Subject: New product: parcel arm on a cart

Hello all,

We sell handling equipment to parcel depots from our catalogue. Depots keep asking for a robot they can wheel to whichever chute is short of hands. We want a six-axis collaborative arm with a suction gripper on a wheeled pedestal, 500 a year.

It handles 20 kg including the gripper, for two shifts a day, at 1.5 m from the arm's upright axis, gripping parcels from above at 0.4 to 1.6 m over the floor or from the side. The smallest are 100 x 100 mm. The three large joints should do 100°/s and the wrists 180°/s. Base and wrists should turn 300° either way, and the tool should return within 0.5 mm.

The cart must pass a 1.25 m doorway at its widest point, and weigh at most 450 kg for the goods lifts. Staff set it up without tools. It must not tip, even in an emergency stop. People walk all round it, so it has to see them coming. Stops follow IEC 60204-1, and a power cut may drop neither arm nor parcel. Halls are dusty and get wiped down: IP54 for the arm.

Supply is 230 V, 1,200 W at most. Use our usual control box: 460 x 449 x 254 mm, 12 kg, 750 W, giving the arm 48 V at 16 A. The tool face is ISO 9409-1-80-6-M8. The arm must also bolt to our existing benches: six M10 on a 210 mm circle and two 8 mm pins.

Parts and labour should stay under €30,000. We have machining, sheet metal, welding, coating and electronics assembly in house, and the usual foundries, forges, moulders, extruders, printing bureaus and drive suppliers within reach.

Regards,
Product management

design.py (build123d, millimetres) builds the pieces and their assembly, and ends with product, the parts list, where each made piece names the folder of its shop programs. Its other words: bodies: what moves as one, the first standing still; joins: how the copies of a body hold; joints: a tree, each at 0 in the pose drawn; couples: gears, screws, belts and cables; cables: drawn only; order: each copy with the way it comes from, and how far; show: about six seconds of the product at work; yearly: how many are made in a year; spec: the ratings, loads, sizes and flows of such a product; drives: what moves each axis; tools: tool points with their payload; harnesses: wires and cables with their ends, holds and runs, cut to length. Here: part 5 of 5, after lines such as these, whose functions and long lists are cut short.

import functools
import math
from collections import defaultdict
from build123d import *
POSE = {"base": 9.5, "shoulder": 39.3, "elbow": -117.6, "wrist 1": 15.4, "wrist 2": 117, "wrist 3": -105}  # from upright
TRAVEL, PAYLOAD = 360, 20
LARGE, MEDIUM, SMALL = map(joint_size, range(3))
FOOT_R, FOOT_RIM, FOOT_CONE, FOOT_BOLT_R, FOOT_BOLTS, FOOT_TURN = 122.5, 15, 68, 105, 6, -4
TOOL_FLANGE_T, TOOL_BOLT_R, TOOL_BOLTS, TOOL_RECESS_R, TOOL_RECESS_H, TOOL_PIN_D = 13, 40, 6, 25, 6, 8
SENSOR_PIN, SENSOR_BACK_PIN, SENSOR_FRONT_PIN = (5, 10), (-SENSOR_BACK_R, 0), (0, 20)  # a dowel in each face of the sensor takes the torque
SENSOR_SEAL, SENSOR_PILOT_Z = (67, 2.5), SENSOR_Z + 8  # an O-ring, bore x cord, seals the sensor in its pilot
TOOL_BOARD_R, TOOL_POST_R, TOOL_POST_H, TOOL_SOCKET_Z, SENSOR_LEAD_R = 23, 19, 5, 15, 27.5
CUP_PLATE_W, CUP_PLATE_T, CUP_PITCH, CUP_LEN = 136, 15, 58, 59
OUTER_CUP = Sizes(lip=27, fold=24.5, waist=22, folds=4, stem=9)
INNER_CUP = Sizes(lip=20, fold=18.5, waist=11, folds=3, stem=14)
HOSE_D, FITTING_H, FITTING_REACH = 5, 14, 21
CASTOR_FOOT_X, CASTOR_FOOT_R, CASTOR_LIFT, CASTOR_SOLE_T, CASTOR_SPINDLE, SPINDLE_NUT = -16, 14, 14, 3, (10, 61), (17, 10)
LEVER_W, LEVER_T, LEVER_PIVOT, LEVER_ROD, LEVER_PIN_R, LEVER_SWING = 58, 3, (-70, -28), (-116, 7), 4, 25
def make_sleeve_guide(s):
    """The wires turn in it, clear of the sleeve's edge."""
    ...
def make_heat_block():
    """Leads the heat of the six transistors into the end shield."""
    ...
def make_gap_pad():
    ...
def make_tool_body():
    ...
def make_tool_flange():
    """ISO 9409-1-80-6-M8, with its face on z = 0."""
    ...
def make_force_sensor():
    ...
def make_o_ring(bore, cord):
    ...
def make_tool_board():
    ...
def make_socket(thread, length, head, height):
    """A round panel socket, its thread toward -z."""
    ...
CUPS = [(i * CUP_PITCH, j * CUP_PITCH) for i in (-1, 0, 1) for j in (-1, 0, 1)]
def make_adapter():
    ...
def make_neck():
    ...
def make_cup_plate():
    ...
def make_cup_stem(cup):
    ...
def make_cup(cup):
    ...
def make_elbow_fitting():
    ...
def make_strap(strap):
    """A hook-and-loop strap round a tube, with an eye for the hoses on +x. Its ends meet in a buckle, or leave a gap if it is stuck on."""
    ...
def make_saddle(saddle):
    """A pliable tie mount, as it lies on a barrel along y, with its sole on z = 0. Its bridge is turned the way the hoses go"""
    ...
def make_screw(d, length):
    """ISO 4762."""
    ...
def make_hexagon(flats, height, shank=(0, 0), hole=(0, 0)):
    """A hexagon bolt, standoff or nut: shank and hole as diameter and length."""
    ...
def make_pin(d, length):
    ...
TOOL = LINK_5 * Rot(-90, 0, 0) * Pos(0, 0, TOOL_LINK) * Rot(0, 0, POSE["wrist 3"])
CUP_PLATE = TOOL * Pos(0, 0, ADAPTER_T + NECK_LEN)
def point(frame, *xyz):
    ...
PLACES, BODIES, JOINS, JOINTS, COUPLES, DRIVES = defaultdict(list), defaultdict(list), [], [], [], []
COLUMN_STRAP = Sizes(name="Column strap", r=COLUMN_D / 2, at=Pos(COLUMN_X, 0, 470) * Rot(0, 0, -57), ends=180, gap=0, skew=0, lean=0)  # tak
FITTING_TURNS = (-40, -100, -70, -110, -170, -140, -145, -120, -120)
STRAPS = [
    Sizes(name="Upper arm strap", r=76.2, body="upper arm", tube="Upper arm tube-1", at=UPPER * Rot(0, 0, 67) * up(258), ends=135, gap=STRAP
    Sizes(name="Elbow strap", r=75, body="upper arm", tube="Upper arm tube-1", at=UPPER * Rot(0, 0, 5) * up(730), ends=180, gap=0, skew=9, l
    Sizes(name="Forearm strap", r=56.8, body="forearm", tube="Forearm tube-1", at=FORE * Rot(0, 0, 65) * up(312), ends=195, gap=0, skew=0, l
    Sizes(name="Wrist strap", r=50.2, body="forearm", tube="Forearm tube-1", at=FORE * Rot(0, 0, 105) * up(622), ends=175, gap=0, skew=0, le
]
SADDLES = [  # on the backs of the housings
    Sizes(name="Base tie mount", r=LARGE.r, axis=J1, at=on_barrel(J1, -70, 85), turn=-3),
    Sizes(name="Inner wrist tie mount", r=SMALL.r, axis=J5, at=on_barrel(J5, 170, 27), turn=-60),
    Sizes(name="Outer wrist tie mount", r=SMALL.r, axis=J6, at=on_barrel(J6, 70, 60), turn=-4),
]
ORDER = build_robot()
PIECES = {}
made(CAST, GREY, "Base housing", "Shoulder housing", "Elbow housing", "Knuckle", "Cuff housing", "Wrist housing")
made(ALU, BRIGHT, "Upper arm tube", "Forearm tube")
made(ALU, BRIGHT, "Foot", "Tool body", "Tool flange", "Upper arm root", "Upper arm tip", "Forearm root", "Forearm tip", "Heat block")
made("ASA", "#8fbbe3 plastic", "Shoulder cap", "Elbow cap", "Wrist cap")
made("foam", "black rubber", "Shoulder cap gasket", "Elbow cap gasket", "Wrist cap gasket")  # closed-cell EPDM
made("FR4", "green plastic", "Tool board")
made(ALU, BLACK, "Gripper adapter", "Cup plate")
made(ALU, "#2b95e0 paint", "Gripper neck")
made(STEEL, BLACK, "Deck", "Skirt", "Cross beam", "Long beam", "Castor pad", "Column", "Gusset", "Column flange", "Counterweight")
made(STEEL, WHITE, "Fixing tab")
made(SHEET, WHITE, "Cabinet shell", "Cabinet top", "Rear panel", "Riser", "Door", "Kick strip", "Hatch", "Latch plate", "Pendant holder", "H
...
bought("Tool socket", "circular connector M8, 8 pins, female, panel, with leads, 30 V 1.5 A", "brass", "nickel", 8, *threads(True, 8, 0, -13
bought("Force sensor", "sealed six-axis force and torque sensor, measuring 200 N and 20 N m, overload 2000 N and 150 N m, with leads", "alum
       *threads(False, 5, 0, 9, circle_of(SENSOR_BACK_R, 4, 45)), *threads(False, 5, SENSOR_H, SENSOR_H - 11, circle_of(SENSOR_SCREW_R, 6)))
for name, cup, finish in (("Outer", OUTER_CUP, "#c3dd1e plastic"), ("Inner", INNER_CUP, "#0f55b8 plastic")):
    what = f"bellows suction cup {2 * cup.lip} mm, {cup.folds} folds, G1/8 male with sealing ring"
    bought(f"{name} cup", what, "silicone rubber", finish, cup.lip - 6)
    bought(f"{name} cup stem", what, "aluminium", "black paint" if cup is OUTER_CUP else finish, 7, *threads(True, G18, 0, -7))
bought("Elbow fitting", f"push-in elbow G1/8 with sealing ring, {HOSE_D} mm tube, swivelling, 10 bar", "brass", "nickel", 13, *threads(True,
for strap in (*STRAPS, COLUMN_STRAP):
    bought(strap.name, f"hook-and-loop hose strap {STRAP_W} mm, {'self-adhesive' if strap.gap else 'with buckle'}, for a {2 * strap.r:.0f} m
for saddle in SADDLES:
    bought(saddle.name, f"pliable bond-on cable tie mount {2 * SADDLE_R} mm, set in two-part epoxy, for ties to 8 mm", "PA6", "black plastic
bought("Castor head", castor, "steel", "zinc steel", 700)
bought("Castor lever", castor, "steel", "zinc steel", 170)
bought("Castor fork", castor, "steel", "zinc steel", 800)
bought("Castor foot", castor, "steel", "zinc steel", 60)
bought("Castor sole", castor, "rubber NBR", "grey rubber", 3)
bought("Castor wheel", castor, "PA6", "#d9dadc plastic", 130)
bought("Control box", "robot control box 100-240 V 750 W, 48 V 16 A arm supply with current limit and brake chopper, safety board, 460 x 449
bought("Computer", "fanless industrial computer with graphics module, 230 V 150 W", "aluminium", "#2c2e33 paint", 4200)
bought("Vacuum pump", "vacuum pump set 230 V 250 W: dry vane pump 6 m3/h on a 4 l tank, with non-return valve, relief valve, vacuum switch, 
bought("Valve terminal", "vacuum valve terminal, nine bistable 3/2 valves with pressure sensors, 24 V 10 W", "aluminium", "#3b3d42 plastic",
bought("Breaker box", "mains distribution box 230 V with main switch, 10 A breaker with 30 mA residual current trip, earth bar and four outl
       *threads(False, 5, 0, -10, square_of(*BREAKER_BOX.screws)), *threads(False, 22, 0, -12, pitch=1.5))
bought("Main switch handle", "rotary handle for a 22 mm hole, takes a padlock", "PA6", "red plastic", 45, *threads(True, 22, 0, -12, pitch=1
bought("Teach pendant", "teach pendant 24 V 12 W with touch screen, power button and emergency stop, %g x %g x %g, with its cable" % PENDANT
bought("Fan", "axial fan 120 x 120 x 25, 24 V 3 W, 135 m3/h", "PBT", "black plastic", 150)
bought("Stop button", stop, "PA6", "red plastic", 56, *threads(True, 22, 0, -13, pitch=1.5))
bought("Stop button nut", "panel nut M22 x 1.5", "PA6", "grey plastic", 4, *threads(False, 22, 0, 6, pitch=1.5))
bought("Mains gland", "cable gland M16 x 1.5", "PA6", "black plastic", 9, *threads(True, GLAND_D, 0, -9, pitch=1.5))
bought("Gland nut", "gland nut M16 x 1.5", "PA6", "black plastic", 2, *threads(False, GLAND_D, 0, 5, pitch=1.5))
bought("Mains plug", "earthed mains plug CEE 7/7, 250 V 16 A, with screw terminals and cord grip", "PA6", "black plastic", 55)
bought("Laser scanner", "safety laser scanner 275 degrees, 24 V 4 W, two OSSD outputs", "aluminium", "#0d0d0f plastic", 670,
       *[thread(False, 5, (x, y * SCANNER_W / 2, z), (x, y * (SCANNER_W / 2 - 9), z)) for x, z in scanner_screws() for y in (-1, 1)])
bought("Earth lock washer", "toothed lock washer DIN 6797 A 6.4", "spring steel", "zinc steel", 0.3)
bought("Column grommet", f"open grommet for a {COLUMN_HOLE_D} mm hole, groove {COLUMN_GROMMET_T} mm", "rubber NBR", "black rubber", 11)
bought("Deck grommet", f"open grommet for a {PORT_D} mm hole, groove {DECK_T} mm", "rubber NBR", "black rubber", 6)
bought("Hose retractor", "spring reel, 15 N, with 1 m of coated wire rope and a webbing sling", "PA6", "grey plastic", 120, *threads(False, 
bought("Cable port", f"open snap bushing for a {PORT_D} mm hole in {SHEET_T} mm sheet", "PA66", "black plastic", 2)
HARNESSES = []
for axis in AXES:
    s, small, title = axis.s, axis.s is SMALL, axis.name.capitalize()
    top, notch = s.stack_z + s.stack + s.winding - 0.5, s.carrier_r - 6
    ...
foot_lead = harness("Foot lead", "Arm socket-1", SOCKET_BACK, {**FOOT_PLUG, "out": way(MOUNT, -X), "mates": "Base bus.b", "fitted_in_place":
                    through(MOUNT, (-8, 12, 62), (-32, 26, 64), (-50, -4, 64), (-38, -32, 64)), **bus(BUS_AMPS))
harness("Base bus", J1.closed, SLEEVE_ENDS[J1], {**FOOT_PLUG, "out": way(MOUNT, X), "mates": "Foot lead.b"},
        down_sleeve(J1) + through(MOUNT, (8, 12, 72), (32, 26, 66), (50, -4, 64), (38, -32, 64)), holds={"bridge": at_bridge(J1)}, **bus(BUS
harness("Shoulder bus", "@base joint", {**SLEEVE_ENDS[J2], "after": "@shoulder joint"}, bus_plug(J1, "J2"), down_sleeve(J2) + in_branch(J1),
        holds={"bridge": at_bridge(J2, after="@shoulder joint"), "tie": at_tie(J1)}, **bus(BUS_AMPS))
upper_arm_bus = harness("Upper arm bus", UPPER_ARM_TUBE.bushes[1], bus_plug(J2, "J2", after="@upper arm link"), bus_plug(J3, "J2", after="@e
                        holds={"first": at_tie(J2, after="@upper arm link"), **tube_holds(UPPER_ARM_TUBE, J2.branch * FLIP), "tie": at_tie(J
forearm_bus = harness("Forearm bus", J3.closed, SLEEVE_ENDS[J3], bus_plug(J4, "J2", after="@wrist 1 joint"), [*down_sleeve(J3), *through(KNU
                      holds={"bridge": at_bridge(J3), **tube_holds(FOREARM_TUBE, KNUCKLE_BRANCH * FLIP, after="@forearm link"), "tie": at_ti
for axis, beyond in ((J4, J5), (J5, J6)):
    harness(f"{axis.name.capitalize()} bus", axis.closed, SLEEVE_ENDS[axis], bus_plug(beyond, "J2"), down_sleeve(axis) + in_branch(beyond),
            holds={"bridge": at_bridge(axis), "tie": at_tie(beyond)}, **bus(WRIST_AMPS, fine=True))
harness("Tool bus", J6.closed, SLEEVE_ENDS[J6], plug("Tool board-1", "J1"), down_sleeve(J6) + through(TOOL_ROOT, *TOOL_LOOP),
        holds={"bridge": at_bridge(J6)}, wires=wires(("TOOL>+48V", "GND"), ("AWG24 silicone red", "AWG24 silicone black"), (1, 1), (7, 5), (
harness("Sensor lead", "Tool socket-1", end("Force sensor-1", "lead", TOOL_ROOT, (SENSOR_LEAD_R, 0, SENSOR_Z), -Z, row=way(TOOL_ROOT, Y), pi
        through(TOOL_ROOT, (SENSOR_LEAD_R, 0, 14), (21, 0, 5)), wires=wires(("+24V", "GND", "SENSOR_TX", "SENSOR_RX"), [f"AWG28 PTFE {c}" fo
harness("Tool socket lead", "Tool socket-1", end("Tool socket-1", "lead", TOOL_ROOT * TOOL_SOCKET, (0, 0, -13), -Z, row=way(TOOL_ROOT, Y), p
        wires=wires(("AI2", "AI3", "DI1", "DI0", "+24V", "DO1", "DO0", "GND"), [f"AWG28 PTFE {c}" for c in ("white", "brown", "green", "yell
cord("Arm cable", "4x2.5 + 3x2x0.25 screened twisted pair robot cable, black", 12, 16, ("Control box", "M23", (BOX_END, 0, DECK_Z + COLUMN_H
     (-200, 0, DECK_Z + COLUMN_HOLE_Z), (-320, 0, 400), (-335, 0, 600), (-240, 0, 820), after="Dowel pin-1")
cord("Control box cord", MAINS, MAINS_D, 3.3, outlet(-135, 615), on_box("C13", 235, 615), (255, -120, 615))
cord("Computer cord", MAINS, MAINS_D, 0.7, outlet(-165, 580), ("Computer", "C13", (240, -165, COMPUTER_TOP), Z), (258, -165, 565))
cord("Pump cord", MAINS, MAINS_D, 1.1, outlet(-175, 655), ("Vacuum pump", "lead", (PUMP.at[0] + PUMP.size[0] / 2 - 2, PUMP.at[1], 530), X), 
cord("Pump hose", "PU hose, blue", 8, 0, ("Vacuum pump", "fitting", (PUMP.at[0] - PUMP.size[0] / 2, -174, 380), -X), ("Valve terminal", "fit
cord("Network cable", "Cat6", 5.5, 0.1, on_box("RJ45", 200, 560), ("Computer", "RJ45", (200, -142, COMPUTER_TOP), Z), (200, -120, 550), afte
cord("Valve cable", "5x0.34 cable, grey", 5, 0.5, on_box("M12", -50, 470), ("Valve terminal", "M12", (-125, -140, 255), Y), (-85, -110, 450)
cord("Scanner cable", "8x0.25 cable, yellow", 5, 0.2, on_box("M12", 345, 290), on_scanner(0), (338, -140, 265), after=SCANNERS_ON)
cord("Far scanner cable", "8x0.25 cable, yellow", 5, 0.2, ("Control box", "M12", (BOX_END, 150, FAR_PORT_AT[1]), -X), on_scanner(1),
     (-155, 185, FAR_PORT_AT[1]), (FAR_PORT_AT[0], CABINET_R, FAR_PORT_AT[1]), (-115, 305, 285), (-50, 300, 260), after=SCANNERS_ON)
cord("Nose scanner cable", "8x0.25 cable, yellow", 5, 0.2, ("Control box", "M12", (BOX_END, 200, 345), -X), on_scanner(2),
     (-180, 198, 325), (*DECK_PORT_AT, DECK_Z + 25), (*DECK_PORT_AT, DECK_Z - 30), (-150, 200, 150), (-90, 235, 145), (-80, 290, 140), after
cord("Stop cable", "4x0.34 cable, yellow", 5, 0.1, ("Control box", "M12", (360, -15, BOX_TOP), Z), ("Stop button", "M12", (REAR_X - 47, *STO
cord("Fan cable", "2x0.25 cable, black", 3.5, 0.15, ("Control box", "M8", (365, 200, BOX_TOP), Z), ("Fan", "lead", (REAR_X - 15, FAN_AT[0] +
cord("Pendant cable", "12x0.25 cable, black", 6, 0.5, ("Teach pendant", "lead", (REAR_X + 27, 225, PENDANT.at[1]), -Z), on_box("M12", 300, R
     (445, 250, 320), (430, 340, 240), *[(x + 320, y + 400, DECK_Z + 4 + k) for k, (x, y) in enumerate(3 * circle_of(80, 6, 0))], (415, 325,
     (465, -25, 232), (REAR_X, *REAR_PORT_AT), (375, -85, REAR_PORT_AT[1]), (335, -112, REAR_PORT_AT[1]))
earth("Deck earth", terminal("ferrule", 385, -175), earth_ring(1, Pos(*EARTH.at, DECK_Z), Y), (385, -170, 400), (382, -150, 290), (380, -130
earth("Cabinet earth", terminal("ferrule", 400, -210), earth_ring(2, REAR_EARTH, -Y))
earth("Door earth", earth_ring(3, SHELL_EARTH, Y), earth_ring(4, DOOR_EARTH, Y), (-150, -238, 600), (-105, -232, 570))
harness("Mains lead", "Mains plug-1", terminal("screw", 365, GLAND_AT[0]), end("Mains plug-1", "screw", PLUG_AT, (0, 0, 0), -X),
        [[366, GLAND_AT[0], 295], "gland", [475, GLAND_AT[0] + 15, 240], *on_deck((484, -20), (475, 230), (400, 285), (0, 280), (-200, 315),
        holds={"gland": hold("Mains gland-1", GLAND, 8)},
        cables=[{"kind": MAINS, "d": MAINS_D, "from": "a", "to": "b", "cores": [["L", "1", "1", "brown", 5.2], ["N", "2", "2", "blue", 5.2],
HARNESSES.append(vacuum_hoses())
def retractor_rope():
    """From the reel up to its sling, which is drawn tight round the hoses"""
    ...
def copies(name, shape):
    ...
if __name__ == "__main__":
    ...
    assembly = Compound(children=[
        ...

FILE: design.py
        *copies("Wrist sleeve guide", make_sleeve_guide(SMALL)),  # Wrist sleeve guide
        *copies("Heat block", make_heat_block()),  # Heat block
        *copies("Gap pad", make_gap_pad()),  # Gap pad
        *copies("Tool body", make_tool_body()),  # Tool body
        *copies("Force sensor", make_force_sensor()),  # Force sensor
        *copies("Sensor pin", make_pin(*SENSOR_PIN)),  # Sensor pin
        *copies("Sensor seal", make_o_ring(*SENSOR_SEAL)),  # Sensor seal
        *copies("Tool flange", make_tool_flange()),  # Tool flange
        *copies("Tool board", make_tool_board()),  # Tool board
        *copies("Tool standoff", make_hexagon(5.5, TOOL_POST_H, (3, 4.5), (3, 4.2))),  # Tool standoff
        *copies("Tool socket", make_socket(8, 13, 11, 3)),  # Tool socket
        *copies("Dowel pin", make_pin(8, 20)),  # Dowel pin
        *copies("Gripper adapter", make_adapter()),  # Gripper adapter
        *copies("Gripper neck", make_neck()),  # Gripper neck
        *copies("Cup plate", make_cup_plate()),  # Cup plate
        *copies("Elbow fitting", make_elbow_fitting()),  # Elbow fitting
        *copies("Outer cup stem", make_cup_stem(OUTER_CUP)),  # Outer cup stem
        *copies("Outer cup", make_cup(OUTER_CUP)),  # Outer cup
        *copies("Inner cup stem", make_cup_stem(INNER_CUP)),  # Inner cup stem
        *copies("Inner cup", make_cup(INNER_CUP)),  # Inner cup
        *copies("Upper arm strap", make_strap(STRAPS[0])),  # Upper arm strap
        *copies("Elbow strap", make_strap(STRAPS[1])),  # Elbow strap
        *copies("Forearm strap", make_strap(STRAPS[2])),  # Forearm strap
        *copies("Wrist strap", make_strap(STRAPS[3])),  # Wrist strap
        *copies("Column strap", make_strap(COLUMN_STRAP)),  # Column strap
        *copies("Base tie mount", make_saddle(SADDLES[0])),  # Base tie mount
        *copies("Inner wrist tie mount", make_saddle(SADDLES[1])),  # Inner wrist tie mount
        *copies("Outer wrist tie mount", make_saddle(SADDLES[2])),  # Outer wrist tie mount
        *copies("Screw M3x5", make_screw(3, 5)),  # Screw M3x5
        *copies("Screw M3x6", make_screw(3, 6)),  # Screw M3x6
        *copies("Screw M3x12", make_screw(3, 12)),  # Screw M3x12
        *copies("Screw M3x20", make_screw(3, 20)),  # Screw M3x20
        *copies("Screw M3x30", make_screw(3, 30)),  # Screw M3x30
        *copies("Screw M3x35", make_screw(3, 35)),  # Screw M3x35
        *copies("Screw M3x40", make_screw(3, 40)),  # Screw M3x40
        *copies("Screw M4x12", make_screw(4, 12)),  # Screw M4x12
        *copies("Screw M4x16", make_screw(4, 16)),  # Screw M4x16
        *copies("Screw M4x35", make_screw(4, 35)),  # Screw M4x35
        *copies("Screw M5x10", make_screw(5, 10)),  # Screw M5x10
        *copies("Screw M5x12", make_screw(5, 12)),  # Screw M5x12
        *copies("Screw M5x16", make_screw(5, 16)),  # Screw M5x16
        *copies("Screw M5x20", make_screw(5, 20)),  # Screw M5x20
        *copies("Screw M5x45", make_screw(5, 45)),  # Screw M5x45
        *copies("Screw M6x12", make_screw(6, 12)),  # Screw M6x12
        *copies("Screw M6x20", make_screw(6, 20)),  # Screw M6x20
        *copies("Screw M6x25", make_screw(6, 25)),  # Screw M6x25
        *copies("Screw M6x50", make_screw(6, 50)),  # Screw M6x50
        *copies("Screw M8x20", make_screw(8, 20)),  # Screw M8x20
        *copies("Screw M10x20", make_screw(10, 20)),  # Screw M10x20
        *copies("Screw M10x25", make_screw(10, 25)),  # Screw M10x25
    ])


def reach(*angles):
    pose = dict(zip(POSE, angles))
    return {name: round(angle - POSE[name], 1) for name, angle in pose.items()}


product = {
    "name": "Collaborative parcel arm on a pedestal cart",
    "yearly": 500,
    "pieces": PIECES,
    "bodies": BODIES,
    "joins": JOINS,
    "joints": JOINTS,
    "couples": COUPLES,
    "drives": DRIVES,
    "tools": [{"on": "Tool flange-1", "at": point(TOOL, 0, 0, 0), "payload_kg": PAYLOAD}],
    "harnesses": HARNESSES,
    "cables": [retractor_rope()],
    "order": ORDER,
    "show": [
        {"move": {f"{joint} {k + 1}": travel for k in range(4) for joint, travel in (("foot", CASTOR_LIFT), ("lever", LEVER_SWING))}, "seconds": 0.6},
        {"move": reach(-90, -30, -70, 10, 90, -195), "seconds": 1.6},
        {"move": reach(-90, -72, -98, 80, 90, -195), "seconds": 1.3},
        {"move": reach(-90, -30, -70, 10, 90, -195), "seconds": 1.3},
        {"move": reach(0, -30, -70, 10, 90, -15), "seconds": 1.8},
        {"move": reach(0, -48, -78, 36, 90, -15), "seconds": 0.9},
        {"move": reach(*POSE.values()), "seconds": 1.6},
    ],
    "spec": {
        "grams": 330000,
        "volts": 230,
        "watts": 1200,
        "mates": [["Tool flange-1", f"PCD {2 * TOOL_BOLT_R}"], ["Foot-1", f"PCD {2 * FOOT_BOLT_R}"]],
        "flows": [{"of": "air", "bar": 0.8, "in": point(CUP_PLATE, *CUPS[0], CUP_PLATE_T + CUP_LEN - 8), "out": point(CUP_PLATE * Pos(*CUPS[0]) * Rot(0, 0, FITTING_TURNS[0]), FITTING_REACH - 3, 0, -FITTING_H), "bore": 3}],
    },
}
